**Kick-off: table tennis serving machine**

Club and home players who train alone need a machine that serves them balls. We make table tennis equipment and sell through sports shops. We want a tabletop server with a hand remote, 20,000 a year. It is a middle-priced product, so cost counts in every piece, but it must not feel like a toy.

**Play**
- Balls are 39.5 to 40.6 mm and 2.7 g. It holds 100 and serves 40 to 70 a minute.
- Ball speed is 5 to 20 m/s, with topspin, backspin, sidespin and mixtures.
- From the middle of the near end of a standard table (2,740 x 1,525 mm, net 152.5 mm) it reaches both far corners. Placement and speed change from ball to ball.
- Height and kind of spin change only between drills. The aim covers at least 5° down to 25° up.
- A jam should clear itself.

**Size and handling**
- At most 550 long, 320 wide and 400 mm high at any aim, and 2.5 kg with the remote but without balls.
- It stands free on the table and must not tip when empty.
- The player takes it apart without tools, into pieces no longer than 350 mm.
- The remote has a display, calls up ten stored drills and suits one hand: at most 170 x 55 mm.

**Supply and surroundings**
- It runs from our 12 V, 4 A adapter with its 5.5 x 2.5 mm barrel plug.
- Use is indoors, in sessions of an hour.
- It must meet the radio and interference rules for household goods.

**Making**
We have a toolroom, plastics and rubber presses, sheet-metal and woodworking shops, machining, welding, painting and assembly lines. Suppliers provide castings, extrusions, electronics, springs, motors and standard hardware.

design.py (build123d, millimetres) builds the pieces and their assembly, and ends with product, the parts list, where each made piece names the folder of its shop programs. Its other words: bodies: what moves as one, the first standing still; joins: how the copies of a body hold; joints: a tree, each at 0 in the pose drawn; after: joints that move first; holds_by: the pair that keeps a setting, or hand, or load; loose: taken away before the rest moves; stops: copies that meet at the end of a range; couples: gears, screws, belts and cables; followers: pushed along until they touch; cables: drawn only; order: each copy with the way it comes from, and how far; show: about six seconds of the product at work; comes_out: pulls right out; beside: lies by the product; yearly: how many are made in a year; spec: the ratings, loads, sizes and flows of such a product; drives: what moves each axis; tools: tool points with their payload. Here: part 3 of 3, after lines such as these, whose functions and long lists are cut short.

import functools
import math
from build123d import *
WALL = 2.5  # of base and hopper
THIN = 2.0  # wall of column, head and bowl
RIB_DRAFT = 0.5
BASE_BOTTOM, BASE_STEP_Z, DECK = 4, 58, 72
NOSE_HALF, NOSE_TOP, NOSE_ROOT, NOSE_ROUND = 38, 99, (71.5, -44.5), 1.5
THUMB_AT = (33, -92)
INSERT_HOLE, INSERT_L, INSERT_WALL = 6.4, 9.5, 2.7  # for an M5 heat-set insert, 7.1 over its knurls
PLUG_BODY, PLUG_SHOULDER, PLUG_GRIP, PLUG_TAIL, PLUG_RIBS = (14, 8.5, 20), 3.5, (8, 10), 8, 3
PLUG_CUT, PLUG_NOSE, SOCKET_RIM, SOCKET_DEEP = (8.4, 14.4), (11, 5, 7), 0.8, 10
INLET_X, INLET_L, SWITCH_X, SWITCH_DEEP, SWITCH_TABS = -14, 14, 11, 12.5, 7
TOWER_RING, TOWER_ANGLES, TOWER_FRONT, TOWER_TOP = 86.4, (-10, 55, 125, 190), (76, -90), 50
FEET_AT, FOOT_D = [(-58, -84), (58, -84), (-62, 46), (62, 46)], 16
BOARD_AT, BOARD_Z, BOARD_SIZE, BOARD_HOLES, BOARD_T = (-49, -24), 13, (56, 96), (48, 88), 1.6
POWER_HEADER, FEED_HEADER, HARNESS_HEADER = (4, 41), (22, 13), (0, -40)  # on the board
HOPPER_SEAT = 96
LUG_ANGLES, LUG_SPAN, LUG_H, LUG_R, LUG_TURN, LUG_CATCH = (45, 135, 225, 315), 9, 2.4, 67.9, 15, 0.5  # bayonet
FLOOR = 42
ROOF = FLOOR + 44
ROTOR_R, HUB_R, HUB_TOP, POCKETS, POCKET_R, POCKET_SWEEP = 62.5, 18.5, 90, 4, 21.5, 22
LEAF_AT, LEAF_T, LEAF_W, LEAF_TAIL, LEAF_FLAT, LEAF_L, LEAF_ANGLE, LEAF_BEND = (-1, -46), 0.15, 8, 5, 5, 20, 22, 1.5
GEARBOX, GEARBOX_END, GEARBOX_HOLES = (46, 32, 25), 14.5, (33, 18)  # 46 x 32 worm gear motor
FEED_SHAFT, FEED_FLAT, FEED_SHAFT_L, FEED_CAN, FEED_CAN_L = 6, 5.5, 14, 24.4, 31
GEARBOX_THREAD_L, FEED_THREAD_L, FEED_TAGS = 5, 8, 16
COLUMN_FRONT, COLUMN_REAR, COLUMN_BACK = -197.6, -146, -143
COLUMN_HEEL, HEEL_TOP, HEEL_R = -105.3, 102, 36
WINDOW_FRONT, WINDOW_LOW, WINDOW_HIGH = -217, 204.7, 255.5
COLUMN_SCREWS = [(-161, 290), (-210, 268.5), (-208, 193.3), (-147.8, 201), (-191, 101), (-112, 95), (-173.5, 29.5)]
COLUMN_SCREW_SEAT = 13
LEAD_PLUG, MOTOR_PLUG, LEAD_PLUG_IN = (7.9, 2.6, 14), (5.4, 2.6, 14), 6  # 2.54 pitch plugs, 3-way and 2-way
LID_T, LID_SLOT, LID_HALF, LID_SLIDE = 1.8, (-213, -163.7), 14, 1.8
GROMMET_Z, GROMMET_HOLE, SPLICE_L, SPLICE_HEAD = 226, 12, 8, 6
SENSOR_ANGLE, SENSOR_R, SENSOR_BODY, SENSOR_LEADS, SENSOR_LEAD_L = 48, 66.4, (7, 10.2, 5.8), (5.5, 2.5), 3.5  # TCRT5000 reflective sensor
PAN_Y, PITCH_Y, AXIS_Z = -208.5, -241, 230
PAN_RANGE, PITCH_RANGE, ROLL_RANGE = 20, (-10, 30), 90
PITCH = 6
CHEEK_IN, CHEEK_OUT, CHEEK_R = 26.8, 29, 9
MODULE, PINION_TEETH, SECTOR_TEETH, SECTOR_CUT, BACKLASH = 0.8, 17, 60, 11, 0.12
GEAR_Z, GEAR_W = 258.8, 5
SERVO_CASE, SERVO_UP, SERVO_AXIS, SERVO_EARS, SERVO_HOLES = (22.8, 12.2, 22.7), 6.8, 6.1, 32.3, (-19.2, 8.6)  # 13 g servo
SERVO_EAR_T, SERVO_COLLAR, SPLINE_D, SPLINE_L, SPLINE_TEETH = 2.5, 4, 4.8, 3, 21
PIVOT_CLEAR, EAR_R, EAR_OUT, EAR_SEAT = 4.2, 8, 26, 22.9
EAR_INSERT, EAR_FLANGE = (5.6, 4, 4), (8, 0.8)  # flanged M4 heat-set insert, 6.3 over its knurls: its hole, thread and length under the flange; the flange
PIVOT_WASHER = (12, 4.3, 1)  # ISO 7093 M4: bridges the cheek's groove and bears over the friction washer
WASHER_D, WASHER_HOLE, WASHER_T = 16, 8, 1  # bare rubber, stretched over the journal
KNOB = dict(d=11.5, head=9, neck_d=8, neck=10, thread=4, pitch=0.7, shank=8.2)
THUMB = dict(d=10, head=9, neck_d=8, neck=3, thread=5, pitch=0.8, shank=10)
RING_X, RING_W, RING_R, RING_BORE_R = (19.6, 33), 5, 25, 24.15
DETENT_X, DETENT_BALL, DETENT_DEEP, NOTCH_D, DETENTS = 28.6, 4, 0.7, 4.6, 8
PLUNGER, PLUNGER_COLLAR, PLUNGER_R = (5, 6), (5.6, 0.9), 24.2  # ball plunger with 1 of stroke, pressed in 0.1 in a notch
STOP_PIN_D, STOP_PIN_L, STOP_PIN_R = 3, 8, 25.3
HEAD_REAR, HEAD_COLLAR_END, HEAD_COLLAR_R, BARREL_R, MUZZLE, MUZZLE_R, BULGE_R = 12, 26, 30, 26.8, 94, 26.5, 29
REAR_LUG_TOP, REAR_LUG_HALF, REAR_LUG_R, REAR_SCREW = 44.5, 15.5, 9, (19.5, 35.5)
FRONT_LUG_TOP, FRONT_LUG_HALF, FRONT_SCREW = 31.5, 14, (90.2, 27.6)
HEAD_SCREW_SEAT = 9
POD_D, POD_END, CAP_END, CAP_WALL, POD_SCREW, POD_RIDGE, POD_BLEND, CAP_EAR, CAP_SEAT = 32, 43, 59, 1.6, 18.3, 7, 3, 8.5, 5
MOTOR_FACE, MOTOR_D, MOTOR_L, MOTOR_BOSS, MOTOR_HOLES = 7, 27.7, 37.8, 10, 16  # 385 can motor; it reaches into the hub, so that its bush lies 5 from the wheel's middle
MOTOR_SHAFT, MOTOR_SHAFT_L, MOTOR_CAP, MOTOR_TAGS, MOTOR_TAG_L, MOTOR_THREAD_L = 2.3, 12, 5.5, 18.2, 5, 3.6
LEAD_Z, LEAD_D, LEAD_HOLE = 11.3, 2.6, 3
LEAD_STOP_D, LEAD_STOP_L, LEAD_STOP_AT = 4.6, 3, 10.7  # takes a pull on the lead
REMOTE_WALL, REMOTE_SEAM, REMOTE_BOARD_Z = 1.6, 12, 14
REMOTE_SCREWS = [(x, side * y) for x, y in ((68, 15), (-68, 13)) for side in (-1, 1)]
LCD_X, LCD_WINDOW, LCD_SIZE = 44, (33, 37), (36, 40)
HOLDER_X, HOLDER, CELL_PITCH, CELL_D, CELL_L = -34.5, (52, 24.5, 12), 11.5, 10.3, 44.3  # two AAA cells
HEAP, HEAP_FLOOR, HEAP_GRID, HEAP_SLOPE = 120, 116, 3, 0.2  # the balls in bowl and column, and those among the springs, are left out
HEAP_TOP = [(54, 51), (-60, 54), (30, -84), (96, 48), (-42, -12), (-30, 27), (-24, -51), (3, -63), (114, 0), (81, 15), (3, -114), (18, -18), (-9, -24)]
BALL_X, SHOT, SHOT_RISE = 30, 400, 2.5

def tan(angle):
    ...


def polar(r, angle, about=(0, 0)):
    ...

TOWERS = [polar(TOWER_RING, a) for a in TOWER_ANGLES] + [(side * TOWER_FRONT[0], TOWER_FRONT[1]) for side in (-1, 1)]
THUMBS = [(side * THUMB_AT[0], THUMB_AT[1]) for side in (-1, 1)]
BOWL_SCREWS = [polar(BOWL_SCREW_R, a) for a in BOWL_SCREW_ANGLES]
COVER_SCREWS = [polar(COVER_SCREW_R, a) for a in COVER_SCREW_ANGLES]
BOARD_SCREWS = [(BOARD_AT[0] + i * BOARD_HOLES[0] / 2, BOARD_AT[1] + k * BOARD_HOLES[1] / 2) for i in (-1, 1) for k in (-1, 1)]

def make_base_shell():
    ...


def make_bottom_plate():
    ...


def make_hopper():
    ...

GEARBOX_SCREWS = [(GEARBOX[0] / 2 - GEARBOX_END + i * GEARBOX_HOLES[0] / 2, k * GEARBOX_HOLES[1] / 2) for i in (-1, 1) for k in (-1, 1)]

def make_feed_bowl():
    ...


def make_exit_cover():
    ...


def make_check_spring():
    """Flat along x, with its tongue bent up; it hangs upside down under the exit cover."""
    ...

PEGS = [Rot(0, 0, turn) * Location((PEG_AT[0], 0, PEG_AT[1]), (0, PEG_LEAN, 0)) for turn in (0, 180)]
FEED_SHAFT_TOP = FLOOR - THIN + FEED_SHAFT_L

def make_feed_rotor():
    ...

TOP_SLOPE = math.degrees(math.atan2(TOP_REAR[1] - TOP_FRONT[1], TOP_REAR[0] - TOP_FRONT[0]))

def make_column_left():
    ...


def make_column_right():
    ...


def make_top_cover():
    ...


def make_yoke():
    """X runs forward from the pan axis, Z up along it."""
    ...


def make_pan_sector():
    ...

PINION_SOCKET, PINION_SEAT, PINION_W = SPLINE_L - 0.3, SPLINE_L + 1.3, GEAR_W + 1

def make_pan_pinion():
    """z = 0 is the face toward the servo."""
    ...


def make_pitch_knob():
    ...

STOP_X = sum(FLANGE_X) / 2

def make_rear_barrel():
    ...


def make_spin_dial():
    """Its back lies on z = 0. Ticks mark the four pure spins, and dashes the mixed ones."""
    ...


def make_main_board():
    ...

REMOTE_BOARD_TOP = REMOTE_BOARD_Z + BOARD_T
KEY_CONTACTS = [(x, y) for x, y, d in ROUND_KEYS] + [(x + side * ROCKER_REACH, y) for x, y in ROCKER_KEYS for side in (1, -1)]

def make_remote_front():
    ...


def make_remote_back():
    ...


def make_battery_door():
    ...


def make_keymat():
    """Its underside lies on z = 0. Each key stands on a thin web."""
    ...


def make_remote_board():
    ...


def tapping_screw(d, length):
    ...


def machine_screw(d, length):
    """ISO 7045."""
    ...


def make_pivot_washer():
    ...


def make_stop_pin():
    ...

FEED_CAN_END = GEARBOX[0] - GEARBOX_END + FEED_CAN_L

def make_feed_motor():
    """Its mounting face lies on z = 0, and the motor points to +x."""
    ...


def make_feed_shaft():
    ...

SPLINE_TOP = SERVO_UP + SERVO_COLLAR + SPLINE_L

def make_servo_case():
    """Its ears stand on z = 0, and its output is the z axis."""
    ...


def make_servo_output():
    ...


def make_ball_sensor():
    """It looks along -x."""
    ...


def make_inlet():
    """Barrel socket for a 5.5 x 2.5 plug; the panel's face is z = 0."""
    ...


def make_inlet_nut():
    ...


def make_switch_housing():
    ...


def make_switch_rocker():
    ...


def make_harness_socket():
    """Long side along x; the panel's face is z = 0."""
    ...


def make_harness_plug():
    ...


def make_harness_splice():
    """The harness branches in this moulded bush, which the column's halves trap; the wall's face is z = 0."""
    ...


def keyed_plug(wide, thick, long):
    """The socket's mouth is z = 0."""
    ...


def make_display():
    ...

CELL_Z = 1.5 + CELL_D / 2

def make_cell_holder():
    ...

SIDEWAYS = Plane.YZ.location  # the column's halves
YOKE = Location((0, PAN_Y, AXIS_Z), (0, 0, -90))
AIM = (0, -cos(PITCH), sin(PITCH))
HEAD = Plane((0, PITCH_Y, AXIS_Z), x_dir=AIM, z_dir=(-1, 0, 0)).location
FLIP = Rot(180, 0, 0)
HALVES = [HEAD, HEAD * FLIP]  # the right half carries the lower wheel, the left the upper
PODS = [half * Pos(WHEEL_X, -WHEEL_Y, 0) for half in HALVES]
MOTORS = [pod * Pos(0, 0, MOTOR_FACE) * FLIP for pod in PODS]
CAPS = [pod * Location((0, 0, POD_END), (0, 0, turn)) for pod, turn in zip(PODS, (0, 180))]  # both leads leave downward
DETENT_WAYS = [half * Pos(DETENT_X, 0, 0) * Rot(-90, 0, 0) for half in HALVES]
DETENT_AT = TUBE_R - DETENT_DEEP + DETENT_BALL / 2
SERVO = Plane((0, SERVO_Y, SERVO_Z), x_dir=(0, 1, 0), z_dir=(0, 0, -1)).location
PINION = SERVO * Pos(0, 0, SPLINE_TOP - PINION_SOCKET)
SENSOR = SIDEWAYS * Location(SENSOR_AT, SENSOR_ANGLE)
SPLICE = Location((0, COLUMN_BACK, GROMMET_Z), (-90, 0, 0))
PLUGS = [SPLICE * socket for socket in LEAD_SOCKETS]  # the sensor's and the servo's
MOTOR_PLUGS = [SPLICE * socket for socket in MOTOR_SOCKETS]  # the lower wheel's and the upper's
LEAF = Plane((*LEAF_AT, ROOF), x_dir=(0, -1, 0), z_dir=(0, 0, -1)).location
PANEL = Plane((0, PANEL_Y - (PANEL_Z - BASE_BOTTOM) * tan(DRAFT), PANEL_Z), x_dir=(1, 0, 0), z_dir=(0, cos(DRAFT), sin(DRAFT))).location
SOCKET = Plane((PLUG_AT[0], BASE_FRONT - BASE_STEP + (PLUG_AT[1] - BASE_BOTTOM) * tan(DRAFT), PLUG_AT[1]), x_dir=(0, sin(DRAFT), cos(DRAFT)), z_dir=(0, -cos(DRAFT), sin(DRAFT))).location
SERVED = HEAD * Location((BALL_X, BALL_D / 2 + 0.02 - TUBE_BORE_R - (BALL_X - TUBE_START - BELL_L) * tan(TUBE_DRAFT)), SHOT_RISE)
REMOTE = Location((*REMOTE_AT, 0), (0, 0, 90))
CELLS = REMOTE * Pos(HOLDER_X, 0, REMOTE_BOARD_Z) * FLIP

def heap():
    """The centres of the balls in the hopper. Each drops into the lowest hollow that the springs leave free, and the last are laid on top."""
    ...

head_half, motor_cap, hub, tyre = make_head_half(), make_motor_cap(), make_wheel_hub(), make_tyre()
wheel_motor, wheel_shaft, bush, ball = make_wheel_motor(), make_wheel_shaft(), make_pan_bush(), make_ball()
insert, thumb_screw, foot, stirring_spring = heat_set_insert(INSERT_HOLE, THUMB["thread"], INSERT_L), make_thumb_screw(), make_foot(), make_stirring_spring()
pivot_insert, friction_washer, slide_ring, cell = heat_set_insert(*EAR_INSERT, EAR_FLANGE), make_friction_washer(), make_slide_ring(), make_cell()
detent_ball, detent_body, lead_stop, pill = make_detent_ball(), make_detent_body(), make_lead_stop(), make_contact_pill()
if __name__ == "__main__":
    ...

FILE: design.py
    lead_plug, motor_plug, pivot_washer = keyed_plug(*LEAD_PLUG), keyed_plug(*MOTOR_PLUG), make_pivot_washer()
    screw_29x9, screw_29x13, screw_29x16, screw_29x25 = (tapping_screw(2.9, length) for length in (9.5, 13, 16, 25))
    screw_22x6, screw_22x8, screw_22x13, screw_22x16 = (tapping_screw(2.2, length) for length in (6.5, 8, 13, 16))
    screw_m25x5, screw_m3x6 = machine_screw(2.5, 5), machine_screw(3, 6)
    assembly = Compound(children=[
        Location() * make_base_shell(),  # Base shell-1
        Location() * make_bottom_plate(),  # Bottom plate-1
        *[Pos(*at, TOWER_TOP - THIN) * FLIP * screw_29x13 for at in TOWERS],  # Plate screw
        *[Pos(*at, BASE_BOTTOM) * foot for at in FEET_AT],  # Foot
        Pos(*BOARD_AT, BOARD_Z) * make_main_board(),  # Main board-1
        *[Pos(*at, BOARD_Z + BOARD_T) * screw_22x6 for at in BOARD_SCREWS],  # Board screw
        PANEL * Pos(INLET_X, 0, 0) * make_inlet(),  # Inlet-1
        PANEL * Pos(INLET_X, 0, -WALL) * make_inlet_nut(),  # Inlet nut-1
        PANEL * Pos(SWITCH_X, 0, 0) * make_switch_housing(),  # Power switch-1
        PANEL * Pos(SWITCH_X, 0, 0) * make_switch_rocker(),  # Switch rocker-1
        SOCKET * make_harness_socket(),  # Harness socket-1
        SOCKET * Pos(0, 0, SOCKET_RIM) * make_harness_plug(),  # Harness plug-1
        *[Pos(*at, NOSE_TOP) * insert for at in THUMBS],  # Insert
        *[Pos(*at, HEEL_TOP - THUMB_AT[0] * tan(RIB_DRAFT)) * thumb_screw for at in THUMBS],  # Thumb screw
        Location() * make_hopper(),  # Hopper-1
        Location() * make_feed_bowl(),  # Feed bowl-1
        *[Pos(*at, HOPPER_SEAT - WALL) * FLIP * screw_29x9 for at in BOWL_SCREWS],  # Bowl screw
        Pos(0, 0, FLOOR - THIN) * make_feed_motor(),  # Feed motor-1
        Pos(0, 0, FLOOR - THIN) * make_feed_shaft(),  # Feed shaft-1
        *[Pos(*at, FLOOR) * screw_m3x6 for at in GEARBOX_SCREWS],  # Gearbox screw
        Location() * make_feed_rotor(),  # Feed rotor-1
        Pos(0, 0, FEED_SHAFT_TOP + THIN) * machine_screw(3, 8),  # Rotor screw-1
        *[peg * stirring_spring for peg in PEGS],  # Stirring spring
        Location() * make_exit_cover(),  # Exit cover-1
        *[Pos(*at, ROOF + THIN) * screw_29x9 for at in COVER_SCREWS],  # Cover screw
        LEAF * make_check_spring(),  # Check spring-1
        LEAF * Pos(0, 0, LEAF_T) * screw_22x6,  # Spring screw-1
        SIDEWAYS * make_column_left(),  # Column left-1
        SIDEWAYS * make_column_right(),  # Column right-1
        *[SIDEWAYS * Pos(*at, -COLUMN_SCREW_SEAT) * FLIP * screw_29x25 for at in COLUMN_SCREWS],  # Column screw
        Location() * make_top_cover(),  # Top cover-1
        SERVO * make_servo_case(),  # Pan servo-1
        SERVO * make_servo_output(),  # Servo output-1
        *[SERVO * Pos(x, 0, SERVO_EAR_T) * screw_22x8 for x in SERVO_HOLES],  # Servo screw
        PINION * make_pan_pinion(),  # Pan pinion-1
        PINION * Pos(0, 0, PINION_SEAT) * machine_screw(2, 5),  # Pinion screw-1
        SENSOR * make_ball_sensor(),  # Ball sensor-1
        SPLICE * make_harness_splice(),  # Harness splice-1
        *[plug * lead_plug for plug in PLUGS],  # Lead plug
        *[plug * motor_plug for plug in MOTOR_PLUGS],  # Motor plug
        Pos(0, PAN_Y, WINDOW_LOW) * bush,  # Pan bush-1
        Pos(0, PAN_Y, WINDOW_HIGH) * FLIP * bush,  # Pan bush-2
        YOKE * make_yoke(),  # Yoke-1
        Location((0, PAN_Y, GEAR_Z), (0, 0, 90)) * make_pan_sector(),  # Pan sector-1
        HEAD * make_rear_barrel(),  # Rear barrel-1
        *[half * Pos(0, 0, EAR_SEAT) * FLIP * pivot_insert for half in HALVES],  # Pivot insert
        *[half * Pos(0, 0, (EAR_OUT + CHEEK_IN - WASHER_T) / 2) * friction_washer for half in HALVES],  # Friction washer
        *[half * Pos(0, 0, CHEEK_OUT) * pivot_washer for half in HALVES],  # Pivot washer
        HALVES[0] * Pos(0, 0, CHEEK_OUT + PIVOT_WASHER[2]) * machine_screw(4, 8),  # Pivot screw-1
        HALVES[1] * Pos(0, 0, CHEEK_OUT + PIVOT_WASHER[2]) * make_pitch_knob(),  # Pitch knob-1
        *[HEAD * Pos(x, 0, 0) * Rot(0, 90, 0) * slide_ring for x in RING_X],  # Slide ring
        *[half * head_half for half in HALVES],  # Head half
        *[half * Pos(*REAR_SCREW, HEAD_SCREW_SEAT) * screw_29x16 for half in HALVES],  # Collar screw
        *[half * Pos(*FRONT_SCREW, HEAD_SCREW_SEAT) * screw_22x16 for half in HALVES],  # Muzzle screw
        *[way * Pos(0, 0, PLUNGER_R) * detent_body for way in DETENT_WAYS],  # Detent body
        *[way * Pos(0, 0, DETENT_AT) * detent_ball for way in DETENT_WAYS],  # Detent ball
        HEAD * Pos(STOP_X, -STOP_PIN_R, 0) * Rot(90, 0, 0) * make_stop_pin(),  # Stop pin-1
        HEAD * Pos(MUZZLE, 0, 0) * Rot(0, 90, 0) * make_spin_dial(),  # Spin dial-1
        *[motor * wheel_motor for motor in MOTORS],  # Wheel motor
        *[motor * wheel_shaft for motor in MOTORS],  # Wheel shaft
        *[motor * Pos(side * MOTOR_HOLES / 2, 0, THIN) * screw_m25x5 for motor in MOTORS for side in (-1, 1)],  # Motor screw
        *[pod * hub for pod in PODS],  # Wheel hub
        *[pod * tyre for pod in PODS],  # Tyre
        *[cap * motor_cap for cap in CAPS],  # Motor cap
        *[cap * Location((0, -LEAD_STOP_AT, LEAD_Z), (90, 0, 0)) * lead_stop for cap in CAPS],  # Lead stop
        *[cap * Pos(side * POD_SCREW, 0, CAP_SEAT) * screw_22x13 for cap in CAPS for side in (-1, 1)],  # Cap screw
        SERVED * ball,  # Served ball-1
        *[Pos(*at) * ball for at in heap()],  # Hopper ball
        REMOTE * make_remote_front(),  # Remote front-1
        REMOTE * make_remote_back(),  # Remote back-1
        REMOTE * Pos(HOLDER_X, 0, 0) * make_battery_door(),  # Battery door-1
        REMOTE * Pos(0, 0, REMOTE_BOARD_TOP) * make_keymat(),  # Keymat-1
        *[REMOTE * Pos(*at, REMOTE_BOARD_TOP) * pill for at in KEY_CONTACTS],  # Contact pill
        REMOTE * Pos(0, 0, REMOTE_BOARD_Z) * make_remote_board(),  # Remote board-1
        REMOTE * Pos(LCD_X, 0, REMOTE_BOARD_TOP) * make_display(),  # Display-1
        CELLS * make_cell_holder(),  # Cell holder-1
        *[CELLS * Location((-side * CELL_L / 2, side * CELL_PITCH / 2, CELL_Z), (0, 90 * side, 0)) * cell for side in (-1, 1)],  # Cell
        *[REMOTE * Pos(*at, REMOTE_BOARD_Z - REMOTE_WALL) * FLIP * screw_22x8 for at in REMOTE_SCREWS],  # Remote screw
    ])

# ================================================================ Product


def copies(name, count, first=1):
    return [f"{name}-{k}" for k in range(first, first + count)]


def spot(place, x=0, y=0, z=0):
    return [round(v, 3) for v in (place * Pos(x, y, z)).position]


def way(place, x=0, y=0, z=0):
    return [round(v, 6) for v in (place * Pos(x, y, z)).position - place.position]


def made(folder, material, finish, **more):
    return {"folder": folder, "material": material, "finish": finish, **more}


def unit(name, material, finish, grams, **more):
    return {"bought": name, "material": material, "finish": finish, "grams": grams, **more}


def thread(d, pitch, start, end, male=False):
    return {"male": male, "d": d, "pitch": pitch, "from": list(start), "to": list(end)}


def put(names, way_in=None, travel=30, **more):
    step = {"put": names if isinstance(names, list) else [names], **more}
    return {**step, "from": list(way_in), "travel": travel} if way_in else step


def header(at, x=0, y=0):
    """The foot of a plug on the main board."""
    return BOARD_AT[0] + at[0] + x, BOARD_AT[1] + at[1] + y, BOARD_Z + BOARD_T + 1


def splice_rim(angle):
    """Where a cable leaves the head of the harness's bush."""
    x, z = polar(GROMMET_HOLE / 2 + 1.5, angle, (0, GROMMET_Z))
    return round(x, 3), COLUMN_BACK + SPLICE_HEAD / 2, round(z, 3)


def lead_end(cap):
    """A motor lead's way through the wall of its cap."""
    return [spot(cap, 0, y, LEAD_Z) for y in (-22, -16, -9)]


def cable(d, *stretches, finish="black rubber"):
    """Each stretch is a body and the points that the cable passes on it."""
    return {"d": d, "finish": finish, "through": [[body, list(point)] for body, *points in stretches for point in points]}


BLACK, UP, DOWN, LEFT, RIGHT, FRONT, REAR = "#0e0e11 plastic", (0, 0, 1), (0, 0, -1), (1, 0, 0), (-1, 0, 0), (0, -1, 0), (0, 1, 0)
WHEEL_MOTOR = "small brushed DC motor 385, 12 V, 9500 rpm, suppressed, shaft 2.3 x 12 knurled to 2.5"
FEED_MOTOR = "worm gear motor 12 V 30 rpm, 0.5 N m at 0.6 A, 46 x 32, shaft 6 mm, tapped M3"
PAN_SERVO = "hobby servo micro 13 g, metal gears, 0.18 N m"
ROCKER_SWITCH = "rectangular rocker switch 21 x 15, cut-out 19.2 x 13, 1-pole, 6 A"
BARREL_SOCKET = "power inlet for a 5.5 x 2.5 barrel plug, M12 neck with nut, 24 V 5 A"
BALL_PLUNGER = "smooth ball plunger 5 x 6 with collar, ball 4, stainless, 3.3 to 9.4 N"
PAN_RATIO = SECTOR_TEETH / PINION_TEETH
PILLS = copies("Contact pill", len(KEY_CONTACTS))


def motor_side(k):
    """One head half with its motor, wheel and cap."""
    out, back = (RIGHT, LEFT) if k == 1 else (LEFT, RIGHT)
    return [
        {"group": f"wheel {k}", "steps": [put(f"Wheel hub-{k}"), put(f"Tyre-{k}", out, 20)]},
        {"group": f"cap {k}", "steps": [put(f"Motor cap-{k}"), put(f"Lead stop-{k}", back)]},
        {"group": f"side {k}", "steps": [
            put(f"Head half-{k}"), put([f"Wheel motor-{k}", f"Wheel shaft-{k}"], out, 55), put(copies("Motor screw", 2, 2 * k - 1), back),
            put(f"@wheel {k}", back), put(f"@cap {k}", out), put(copies("Cap screw", 2, 2 * k - 1), out)]},
    ]

def serve(k, pan):
    running = lambda t: {"feed": (k + t) * 360 / POCKETS, "lower wheel": (k + t) * 1440, "upper wheel": (k + t) * 2160}
    return [
        {"move": {**running(0.6), "pan": pan}, "seconds": 0.85, "steady": True},
        {"move": {**running(0.96), "shot": SHOT}, "seconds": 0.5, "steady": True},
        {"move": {**running(1), "shot": 0}, "seconds": 0.05, "steady": True},
    ]


product = {
    "name": "Table tennis serving machine",
    "yearly": 20000,
    "pieces": {
        "Base shell": made("base_shell", "ABS", BLACK),
        "Bottom plate": made("bottom_plate", "ABS", BLACK),
        "Hopper": made("hopper", "PC", "#6a584c smoked clear plastic"),
        "Feed bowl": made("feed_bowl", "ABS", BLACK),
        "Feed rotor": made("feed_rotor", "acetal (POM)", BLACK),
        "Stirring spring": made("stirring_spring", "stainless steel 304", "stainless steel", flexible=True),
        "Exit cover": made("exit_cover", "PC", "clear"),
        "Check spring": made("check_spring", "stainless spring steel 301", "stainless steel", flexible=True),
        "Column left": made("column_left", "ABS", BLACK),
        "Column right": made("column_right", "ABS", BLACK),
        "Top cover": made("top_cover", "ABS", BLACK),
        "Thumb screw": made("thumb_screw", "brass C360", "nickel", threads=[thread(THUMB["thread"], THUMB["pitch"], (0, 0, -2 * THUMB["pitch"]), (0, 0, -THUMB["shank"]), True)]),
        "Yoke": made("yoke", "PC", "clear"),
        "Pan sector": made("pan_sector", "acetal (POM)", "white plastic"),
        "Pan pinion": made("pan_pinion", "PA6", "white plastic"),
        "Rear barrel": made("rear_barrel", "PC", "clear"),
        "Pitch knob": made("pitch_knob", "brass C360", "brass", threads=[thread(KNOB["thread"], KNOB["pitch"], (0, 0, -2 * KNOB["pitch"]), (0, 0, -KNOB["shank"]), True)]),
        "Friction washer": made("friction_washer", "rubber NBR", "black rubber"),
        "Slide ring": made("slide_ring", "PTFE", "white plastic"),
        "Head half": made("head_half", "ABS", BLACK),
        "Motor cap": made("motor_cap", "ABS", BLACK),
        "Wheel hub": made("wheel_hub", "PA6", "white plastic"),
        "Tyre": made("tyre", "silicone", "dark grey rubber"),
        "Spin dial": made("spin_dial", "ABS", BLACK),
        "Main board": made("main_board", "FR4", "green"),
        "Remote front": made("remote_front", "ABS", BLACK),
        "Remote back": made("remote_back", "ABS", BLACK),
        "Battery door": made("battery_door", "ABS", BLACK),
        "Keymat": made("keymat", "silicone", "#ececec plastic"),
        "Remote board": made("remote_board", "FR4", "green"),
        "Feed motor": unit(FEED_MOTOR, "zinc alloy", "zinc alloy", 147, threads=[thread(3, 0.5, (*at, 0), (*at, -GEARBOX_THREAD_L)) for at in GEARBOX_SCREWS]),
        "Feed shaft": unit(FEED_MOTOR, "steel", "steel", 8.6, threads=[thread(3, 0.5, (0, 0, FEED_SHAFT_L), (0, 0, FEED_SHAFT_L - FEED_THREAD_L))]),
        "Wheel motor": unit(WHEEL_MOTOR, "steel", "zinc steel", 75.2, threads=[thread(2.5, 0.45, (side * MOTOR_HOLES / 2, 0, 0), (side * MOTOR_HOLES / 2, 0, -MOTOR_THREAD_L)) for side in (-1, 1)]),
        "Wheel shaft": unit(WHEEL_MOTOR, "steel", "steel", 0.5),
        "Pan servo": unit(PAN_SERVO, "pa6, glass-filled", "black plastic", 12.7),
        "Servo output": unit(PAN_SERVO, "brass", "brass", 0.69, threads=[thread(2, 0.4, (0, 0, SPLINE_TOP), (0, 0, SPLINE_TOP - 4))]),
        "Ball sensor": unit("reflective infrared sensor TCRT5000, on a three-core lead with its LED resistor, 5 V", "pc", "black plastic", 0.6),
        "Lead plug": unit("3-way keyed plug, 2.54 pitch, 3 A", "pa66", "black plastic", 0.4),
        "Motor plug": unit("2-way keyed plug with friction lock, 2.54 pitch, 3 A", "pa66", "black plastic", 0.3),
        "Lead stop": unit("nylon cord clip 4.6 x 3, crimped on a 2.6 lead", "pa66", "white plastic", 0.04),
        "Power switch": unit(ROCKER_SWITCH, "pa66", "black plastic", 2.8),
        "Switch rocker": unit(ROCKER_SWITCH, "pa66", "black plastic", 0.9),
        "Inlet": unit(BARREL_SOCKET, "pa6, glass-filled", "black plastic", 2.6, threads=[thread(12, 1, (0, 0, -INLET_L), (0, 0, 0), True)]),
        "Inlet nut": unit(BARREL_SOCKET, "brass, nickel-plated", "nickel", 2.1, threads=[thread(12, 1, (0, 0, 0), (0, 0, -4.3))]),
        "Harness socket": unit("snap-in panel socket, 8-way, keyed, 3 A a pin", "pa66", "black plastic", 2),
        "Harness plug": unit("8-way cable, motor cores 0.2 mm2: its overmoulded keyed plug, 3 A a pin", "pvc", "black plastic", 5),
        "Harness splice": unit("8-way cable, motor cores 0.2 mm2: its overmoulded branch terminal and strain relief, with two 3-way and two 2-way sockets", "pvc", "black plastic", 5),
        "Pan bush": unit("flanged plain bush 8 x 10 x 4, flange 15, plastic", "filled pa6 with solid lubricant", "dark grey plastic", 0.3),
        "Detent body": unit(BALL_PLUNGER, "stainless steel", "stainless steel", 0.4),
        "Detent ball": unit(BALL_PLUNGER, "stainless steel", "stainless steel", 0.26),
        "Insert": unit("heat-set insert M5 x 9.5, 7.1 over the knurls, for a 6.4 hole", "brass", "brass", 1.2, threads=[thread(THUMB["thread"], THUMB["pitch"], (0, 0, 0), (0, 0, -INSERT_L))]),
        "Pivot insert": unit("flanged heat-set insert M4 x 4, flange 8, 6.3 over the knurls, for a 5.6 hole", "brass", "brass", 0.7, threads=[thread(KNOB["thread"], KNOB["pitch"], (0, 0, EAR_FLANGE[1]), (0, 0, -EAR_INSERT[2]))]),
        "Contact pill": unit("conductive keypad pill 4 x 0.5, carbon-filled, under 100 ohm", "silicone", "black rubber", 0.008),
        "Display": unit("segment LCD module 36 x 40, 3 V, with driver and pins", "glass", "#c4d0cc plastic", 11),
        "Cell holder": unit("battery holder 2 x AAA, 52 x 24.5 x 12, board pins, 3 V", "pp", "black plastic", 5.1),
        **{name: unit("table tennis ball 40+", "ABS", "#f6f1e4 plastic", 2.7, prop=True) for name in ("Served ball", "Hopper ball")},
        "Cell": {"bought": "CELL AAA"},
        "Foot": {"bought": "FOOT 16x4"},
        "Stop pin": {"bought": f"ISO2338 {STOP_PIN_D}x{STOP_PIN_L}"},
        "Pivot washer": unit("large or penny washer ISO7093 M4, 12 x 1, zinc steel", "mild steel", "zinc steel", 0.77),
        # The machine screws come with a locking patch
        "Pivot screw": {"bought": "ISO7045 M4x8"},
        "Rotor screw": {"bought": "ISO7045 M3x8"},
        "Gearbox screw": {"bought": "ISO7045 M3x6"},
        "Motor screw": {"bought": "ISO7045 M2.5x5"},
        "Pinion screw": {"bought": "ISO7045 M2x5"},
        "Column screw": {"bought": "TAPPING 2.9x25", "finish": "blackened steel"},
        "Collar screw": {"bought": "TAPPING 2.9x16", "finish": "blackened steel"},
        "Plate screw": {"bought": "TAPPING 2.9x13"},
        "Bowl screw": {"bought": "TAPPING 2.9x9.5"},
        "Cover screw": {"bought": "TAPPING 2.9x9.5"},
        "Muzzle screw": {"bought": "TAPPING 2.2x16", "finish": "blackened steel"},
        "Cap screw": {"bought": "TAPPING 2.2x13", "finish": "blackened steel"},
        "Servo screw": {"bought": "TAPPING 2.2x8"},
        "Remote screw": {"bought": "TAPPING 2.2x8"},
        "Board screw": {"bought": "TAPPING 2.2x6.5"},
        "Spring screw": {"bought": "TAPPING 2.2x6.5"},
    },
    "bodies": {
        "frame": ["Base shell-1"],
        "rotor": ["Feed shaft-1", "Feed rotor-1", "Rotor screw-1", *copies("Stirring spring", 2)],
        "pinion": ["Servo output-1", "Pan pinion-1", "Pinion screw-1"],
        "yoke": ["Yoke-1", "Pan sector-1"],
        "barrel": ["Rear barrel-1", *copies("Pivot insert", 2), *copies("Friction washer", 2), *copies("Pivot washer", 2), "Pivot screw-1", *copies("Slide ring", 2)],
        "knob": ["Pitch knob-1"],
        "head": [*copies("Head half", 2), *copies("Collar screw", 2), *copies("Muzzle screw", 2), *copies("Detent body", 2), "Stop pin-1", "Spin dial-1",
                 *copies("Wheel motor", 2), *copies("Motor screw", 4), *copies("Motor cap", 2), *copies("Lead stop", 2), *copies("Cap screw", 4)],
        "upper detent": ["Detent ball-1"],
        "lower detent": ["Detent ball-2"],
        "lower wheel": ["Wheel shaft-1", "Wheel hub-1", "Tyre-1"],
        "upper wheel": ["Wheel shaft-2", "Wheel hub-2", "Tyre-2"],
        "ball": ["Served ball-1"],
    },
    "joins": [
        *[[name, "Base shell-1", "press"] for name in copies("Insert", 2)],  # the inserts are knurled and melted in
        *[[name, "Rear barrel-1", "press"] for name in copies("Pivot insert", 2)],  # knurled and melted in too
        *[[name, "Rear barrel-1", "press"] for name in copies("Friction washer", 2)],  # they grip the journals, and hold the pitch by friction on both faces
        *[[name, "Bottom plate-1", "glue"] for name in copies("Foot", 4)],
        *[[name, "Feed rotor-1", "clamp"] for name in copies("Stirring spring", 2)],  # the end coils open over the peg and grip it
        *[[f"Wheel hub-{k}", f"Wheel shaft-{k}", "press"] for k in (1, 2)],
        *[[f"Tyre-{k}", f"Wheel hub-{k}", "overmould"] for k in (1, 2)],
        *[["Keymat-1", name, "overmould"] for name in PILLS],
        ["Hopper-1", "Feed bowl-1", "snap"],
        ["Power switch-1", "Base shell-1", "snap"],
        ["Harness socket-1", "Base shell-1", "snap"],
        ["Harness plug-1", "Harness socket-1", "press"],  # plugs are held by their contacts and pull out by hand
        *[[name, "Harness splice-1", "press"] for name in copies("Lead plug", 2) + copies("Motor plug", 2)],  # these pull out by hand too
        ["Pan sector-1", "Yoke-1", "press"],  # the flats carry the torque, and the screw boss above keeps it on
        ["Spin dial-1", "Head half-1", "glue"],  # to one half only, so that the head opens for new wheels
        ["Battery door-1", "Remote back-1", "snap"],
        ["Display-1", "Remote board-1", "solder"],
        ["Cell holder-1", "Remote board-1", "solder"],
    ],
    "joints": [
        {"name": "feed", "type": "hinge", "on": "frame", "moves": "rotor", "at": [0, 0, FLOOR], "axis": [0, 0, 1]},
        {"name": "pan", "type": "hinge", "on": "frame", "moves": "yoke", "at": spot(YOKE), "axis": [0, 0, 1], "range": [-PAN_RANGE, PAN_RANGE]},
        {"name": "servo", "type": "hinge", "on": "frame", "moves": "pinion", "at": spot(PINION), "axis": [0, 0, 1]},
        {"name": "pitch", "type": "hinge", "on": "yoke", "moves": "barrel", "at": spot(HEAD), "axis": [-1, 0, 0], "range": [angle - PITCH for angle in PITCH_RANGE],
         "after": {"pitch knob": 90}, "holds_by": ["Friction washer-2", "Yoke-1"]},
        {"name": "pitch knob", "type": "screw", "on": "barrel", "moves": "knob", "at": spot(HEAD), "axis": [1, 0, 0], "pitch": KNOB["pitch"], "range": [0, 6 * 360], "comes_out": True},
        {"name": "roll", "type": "hinge", "on": "barrel", "moves": "head", "at": spot(HEAD, DETENT_X), "axis": list(AIM), "range": [-ROLL_RANGE, ROLL_RANGE], "holds_by": ["Detent ball-1", "Rear barrel-1"]},
        *[{"name": name, "type": "slide", "on": "head", "moves": name, "at": spot(at, z=DETENT_AT), "axis": way(at, z=1), "range": [0, DETENT_DEEP]} for name, at in zip(("upper detent", "lower detent"), DETENT_WAYS)],
        *[{"name": name, "type": "hinge", "on": "head", "moves": name, "at": spot(pod), "axis": way(pod, z=-1)} for name, pod in zip(("lower wheel", "upper wheel"), PODS)],
        {"name": "shot", "type": "slide", "on": "barrel", "moves": "ball", "at": spot(SERVED), "axis": way(SERVED, 1), "range": [0, SHOT], "comes_out": True, "loose": True},
    ],
    "stops": [
        *[{"joint": "pitch", "at": angle - PITCH, "between": ["Rear barrel-1", "Yoke-1"]} for angle in PITCH_RANGE],
        *[{"joint": "roll", "at": side * ROLL_RANGE, "between": ["Stop pin-1", "Rear barrel-1"]} for side in (-1, 1)],
    ],
    "couples": [{"follows": "servo", "drive": "pan", "ratio": -PAN_RATIO, "between": ["Pan pinion-1", "Pan sector-1"]}],
    "followers": [{"joint": name, "between": [f"Detent ball-{k}", "Rear barrel-1"], "toward": -1} for k, name in ((1, "upper detent"), (2, "lower detent"))],
    "drives": [
        {"joint": "feed", "by": ["Feed motor-1", "Feed shaft-1"], "rated": 0.5, "peak": 0.5, "speed": 180},  # the bridge limits the current
        {"joint": "pan", "by": ["Pan servo-1", "Servo output-1"], "rated": 0.2, "peak": 0.55, "speed": 170},
        {"joint": "lower wheel", "by": ["Wheel motor-1", "Wheel shaft-1"], "rated": 0.008, "peak": 0.05, "speed": 57000},
        {"joint": "upper wheel", "by": ["Wheel motor-2", "Wheel shaft-2"], "rated": 0.008, "peak": 0.05, "speed": 57000},
    ],
    "tools": [{"on": "Spin dial-1", "at": spot(HEAD, MUZZLE), "payload_kg": 0.0027}],
    "beside": ["Remote back-1"],
    # Supply rails
    #   12 V, 4 A: from the external adapter or battery pack, through inlet, power switch (the only stop), fuse and a MOSFET that blocks a reversed supply
    #   5 V, 2 A: from the main board's step-down converter, for the servo
    #   3.3 V, 0.3 A: from the 5 V rail, for controller, drill memory and radio
    #   3 V: from two AAA cells, for the remote
    # Drives and sensors
    #   Wheel motors, 1 A each, 4.3 A stalled: a low-side MOSFET, a shunt and a 1.25 A resettable fuse each; harness, splice and a two-core lead with plug each
    #     The controller ramps them, and cuts one that draws 2 A, or two thirds of the stall current of its duty for a second. It holds the feeder while they coast down to a slower shot
    #   Feed motor, 1.3 A stalled: H-bridge that limits it to 0.64 A, and reverses when no ball comes; two wires inside the base
    #   Pan servo, 0.8 A stalled: 5 V rail and a pulse output; harness, splice and its own flat lead with plug
    #   Ball sensor: 5 V rail and an input with a pull-up; harness, splice and a three-core lead with plug
    # The wires inside the base have loops, so that the bottom plate can be lowered and unplugged; the motor leads have slack for pan, pitch and roll together
    "cables": [
        cable(1.6, ("frame", spot(PANEL, INLET_X, 0, -17), (-14, 72, 26), (-5, 65, 26), (4, 71, 26), spot(PANEL, SWITCH_X - SWITCH_TABS, 0, -18)), finish="red pvc"),
        cable(1.6, ("frame", spot(PANEL, SWITCH_X, 0, -18), (13, 66, 26), (32, 52, 22), (34, 36, 20), (10, 34, 25), (-22, 32, 35), (-37, 23, 37), (-42.5, 17.5, 28), header(POWER_HEADER, 2)), finish="red pvc"),
        cable(1.6, ("frame", spot(PANEL, INLET_X, 4, -17), (-12, 68, 21), (2, 59, 18), (8, 49, 18), (1, 41, 20), (-12, 40, 26), (-30, 36, 35), (-42, 24, 37), (-46.5, 17.5, 28), header(POWER_HEADER, -2))),
        *[cable(1.3, ("frame", header(FEED_HEADER, 0, side * 1.25), (-27, -11 + side * 1.25, 25), (-25, -2, 33 - side), (-21, 16, 33 - side), (0, 24, 33 - side), (45, 23, 33 - side), (64, 19 + side, 33 - side), (71, 7 + side * 7, 31),
                      (FEED_CAN_END + 7, side * FEED_TAGS / 2, FLOOR - THIN - GEARBOX[2] / 2)), finish=finish) for side, finish in ((1, "red pvc"), (-1, "black pvc"))],
        cable(4, ("frame", header(HARNESS_HEADER), (-49, -62.5, 24), (-49.2, -57, 31), (-50, -47, 34.5), (-53, -34, 35), (-66, -26, 36), (-79, -33, 39), (-81, -47, 43), (-74, -62, 47), (-66, -74, 48), (-63, -84, 48), spot(SOCKET, z=-SOCKET_DEEP - 3))),
        cable(3.6, ("frame", spot(SOCKET, z=SOCKET_RIM + PLUG_BODY[2] + PLUG_TAIL), (-62, -147, 45), (-58, -171, 45), (-55, -197, 58), (-54, -208, 83), (-52, -195, 106), (-50, -156, 118), (-47, -122, 120),
                    (-38, -101, 119), (-22, -98, 120), (-10, -110, 130), (-3, -124, 160), (0, -136, 185), (0, -140, 205), splice_rim(270))),
        cable(LEAD_D, ("frame", spot(MOTOR_PLUGS[1], z=MOTOR_PLUG[2] - LEAD_PLUG_IN), (-27, -140, 226), (-35, -141, 227), (-50, -146, 227), (-80, -160, 218), (-100, -174, 213), (-100, -193, 225), (-85, -208, 249), (-62, -223, 271), (-30, -238, 287)),
              ("head", spot(PODS[1], -44, -16, 8), spot(PODS[1], -37, 1, 34), spot(CAPS[1], 26, -22, 4), spot(CAPS[1], 12, -32, LEAD_Z - 1), *lead_end(CAPS[1]))),
        cable(LEAD_D, ("frame", spot(MOTOR_PLUGS[0], z=MOTOR_PLUG[2] - LEAD_PLUG_IN), (27, -139.8, 224.5), (32, -139, 215), (31.5, -137, 201), (29, -133, 186), (28, -123, 165), (14, -113, 154), (-6, -115, 156), (-23, -130, 154), (-35, -142, 138), (-42, -155, 124), (-48, -178, 119), (-52, -218, 123), (-55, -257, 127)),
              ("head", spot(CAPS[0], -23, -47, LEAD_Z), spot(CAPS[0], -6, -32, LEAD_Z), *lead_end(CAPS[0]))),
        *[cable(1, ("head", spot(cap, side * 0.65, -9, LEAD_Z), spot(cap, side * 5, -6, LEAD_Z - 1.5), spot(cap, side * MOTOR_TAGS / 2, -1, MOTOR_FACE + MOTOR_L + MOTOR_TAG_L - 1 - POD_END)), finish=finish) for cap in CAPS for side, finish in ((1, "red pvc"), (-1, "black pvc"))],
        *[cable(1.1, ("frame", spot(PLUGS[1], core * 2.54, 0, LEAD_PLUG[2] - LEAD_PLUG_IN), *[(x + core * 1.3, y, z) for x, y, z in ((5, -149, 256), (7, -153, 267), (6.5, -159, 278), (4.5, -166, 284))],
                      spot(SERVO, SERVO_AXIS, 4 + core * 1.3, -9)), finish=f"{colour} pvc") for core, colour in ((-1, "brown"), (0, "red"), (1, "orange"))],
        cable(1.6, ("frame", spot(PLUGS[0], z=LEAD_PLUG[2] - LEAD_PLUG_IN), (-4.7, -149.3, 253.5), (-4.2, -155, 256.5), (-3, -161, 252.5), spot(SENSOR, SENSOR_BODY[0] / 2 + SENSOR_LEAD_L, SENSOR_LEADS[0] / 2, -SENSOR_LEADS[1] / 2))),
    ],
    "order": [
        {"group": "cover", "steps": [put("Exit cover-1"), put("Check spring-1", DOWN), put("Spring screw-1", DOWN)]},
        {"group": "feeder", "steps": [
            put("Feed bowl-1"), put(["Feed motor-1", "Feed shaft-1"], DOWN), put(copies("Gearbox screw", 4), UP, 70), put("Feed rotor-1", UP, 70), put("Rotor screw-1", UP, 60),
            put("@cover", UP, 50), put(copies("Cover screw", 2), UP), *[put(name, way(peg, z=1)) for name, peg in zip(copies("Stirring spring", 2), PEGS)]]},
        {"group": "bottom", "steps": [put("Bottom plate-1"), put("Main board-1", UP, 50), put(copies("Board screw", 4), UP, 50)]},
        put("Base shell-1"),
        put(copies("Insert", 2), UP),
        put("@feeder", DOWN, 130),
        put(copies("Bowl screw", 3), DOWN, 110),
        put("Inlet-1", REAR),
        put("Inlet nut-1", path=[way(PANEL, z=-17), [0, 0, -40]]),
        put(["Power switch-1", "Switch rocker-1"], REAR),
        put("Harness socket-1", FRONT),
        put("@bottom", DOWN, 60),
        put(copies("Plate screw", 6), DOWN, 70),
        put(copies("Foot", 4), DOWN, 10),
        {"group": "servo", "steps": [
            put("Top cover-1"), put(["Pan servo-1", "Servo output-1"], DOWN), put(copies("Servo screw", 2), DOWN), put("Pan pinion-1", DOWN), put("Pinion screw-1", DOWN)]},
        {"group": "yoke", "steps": [put("Yoke-1"), put("Pan bush-1", DOWN, 10), put("Pan bush-2", UP, 15), put("Pan sector-1", UP, 10)]},
        *motor_side(1),
        *motor_side(2),
        {"group": "barrel", "steps": [
            put("Rear barrel-1"), put("Pivot insert-1", LEFT, 10), put("Pivot insert-2", RIGHT, 10),
            put("Friction washer-1", RIGHT, 10), put("Friction washer-2", LEFT, 10), put("Slide ring-1", AIM), put("Slide ring-2", AIM)]},
        {"group": "head", "steps": [
            put("@side 1"), *[put([f"Detent body-{k}", f"Detent ball-{k}"], LEFT, 40) for k in (1, 2)],
            put("@barrel", LEFT, 60, aside={f"Detent ball-{k}": way(at, z=DETENT_DEEP) for k, at in zip((1, 2), DETENT_WAYS)}), put("Stop pin-1", LEFT, 40), put("@side 2", LEFT, 60),
            put(["Collar screw-1", "Muzzle screw-1"], RIGHT, 40), put(["Collar screw-2", "Muzzle screw-2"], LEFT, 40), put("Spin dial-1", AIM, 10)]},
        {"group": "column", "steps": [
            # The left half lies on its side. The centred servo slides into mesh with the timing dots in line
            put("Column left-1"), put("@yoke", RIGHT, 60), put("@servo", path=[[0, LID_SLIDE, LID_SLIDE * tan(TOP_SLOPE)], [-60, 0, 0]]), put("Ball sensor-1", RIGHT), put("Harness splice-1", RIGHT),
            put(copies("Lead plug", 2), path=[[0, 0, LEAD_PLUG_IN + 1], [-40, 0, 0]]), put("Column right-1", RIGHT, 50), put(copies("Column screw", 7), RIGHT, 50),
            put("@head", FRONT, 40), put("Pivot washer-1", RIGHT), put("Pivot screw-1", RIGHT), put("Pivot washer-2", LEFT), put("Pitch knob-1", LEFT), put("Motor plug-1", LEFT), put("Motor plug-2", RIGHT)]},
        put("@column", UP, 80),
        put(copies("Thumb screw", 2), UP, 15),
        put("Harness plug-1", way(SOCKET, z=1), 15),
        put("Hopper-1", UP, 210, turn={"at": [0, 0, 0], "axis": [0, 0, 1], "angle": -LUG_TURN}),
        {"group": "remote board", "steps": [put("Remote board-1"), put("Display-1", UP), put("Cell holder-1", DOWN)]},
        {"group": "keymat", "steps": [put("Keymat-1"), put(PILLS, DOWN, 10)]},
        {"group": "remote", "steps": [
            put("Remote front-1"), put("@keymat", DOWN), put("@remote board", DOWN), put("Remote back-1", DOWN), put(copies("Remote screw", 4), DOWN)]},
        put("@remote", UP),
        put(copies("Cell", 2), DOWN),
        put("Battery door-1", DOWN),
        put("Served ball-1", way(SERVED, 1), 100),
        *[put(name, UP, 260) for name in copies("Hopper ball", HEAP + len(HEAP_TOP))],
    ],
    "show": [
        {"move": {"pitch knob": 90}, "seconds": 0.3},
        {"move": {"pitch": 14, "roll": 45}, "seconds": 1.1},
        {"move": {"pitch knob": 0}, "seconds": 0.3},
        *serve(0, -PAN_RANGE),
        *serve(1, PAN_RANGE),
        *serve(2, 0),
    ],
    "spec": {"grams": 2000, "volts": 12, "watts": 36},
}
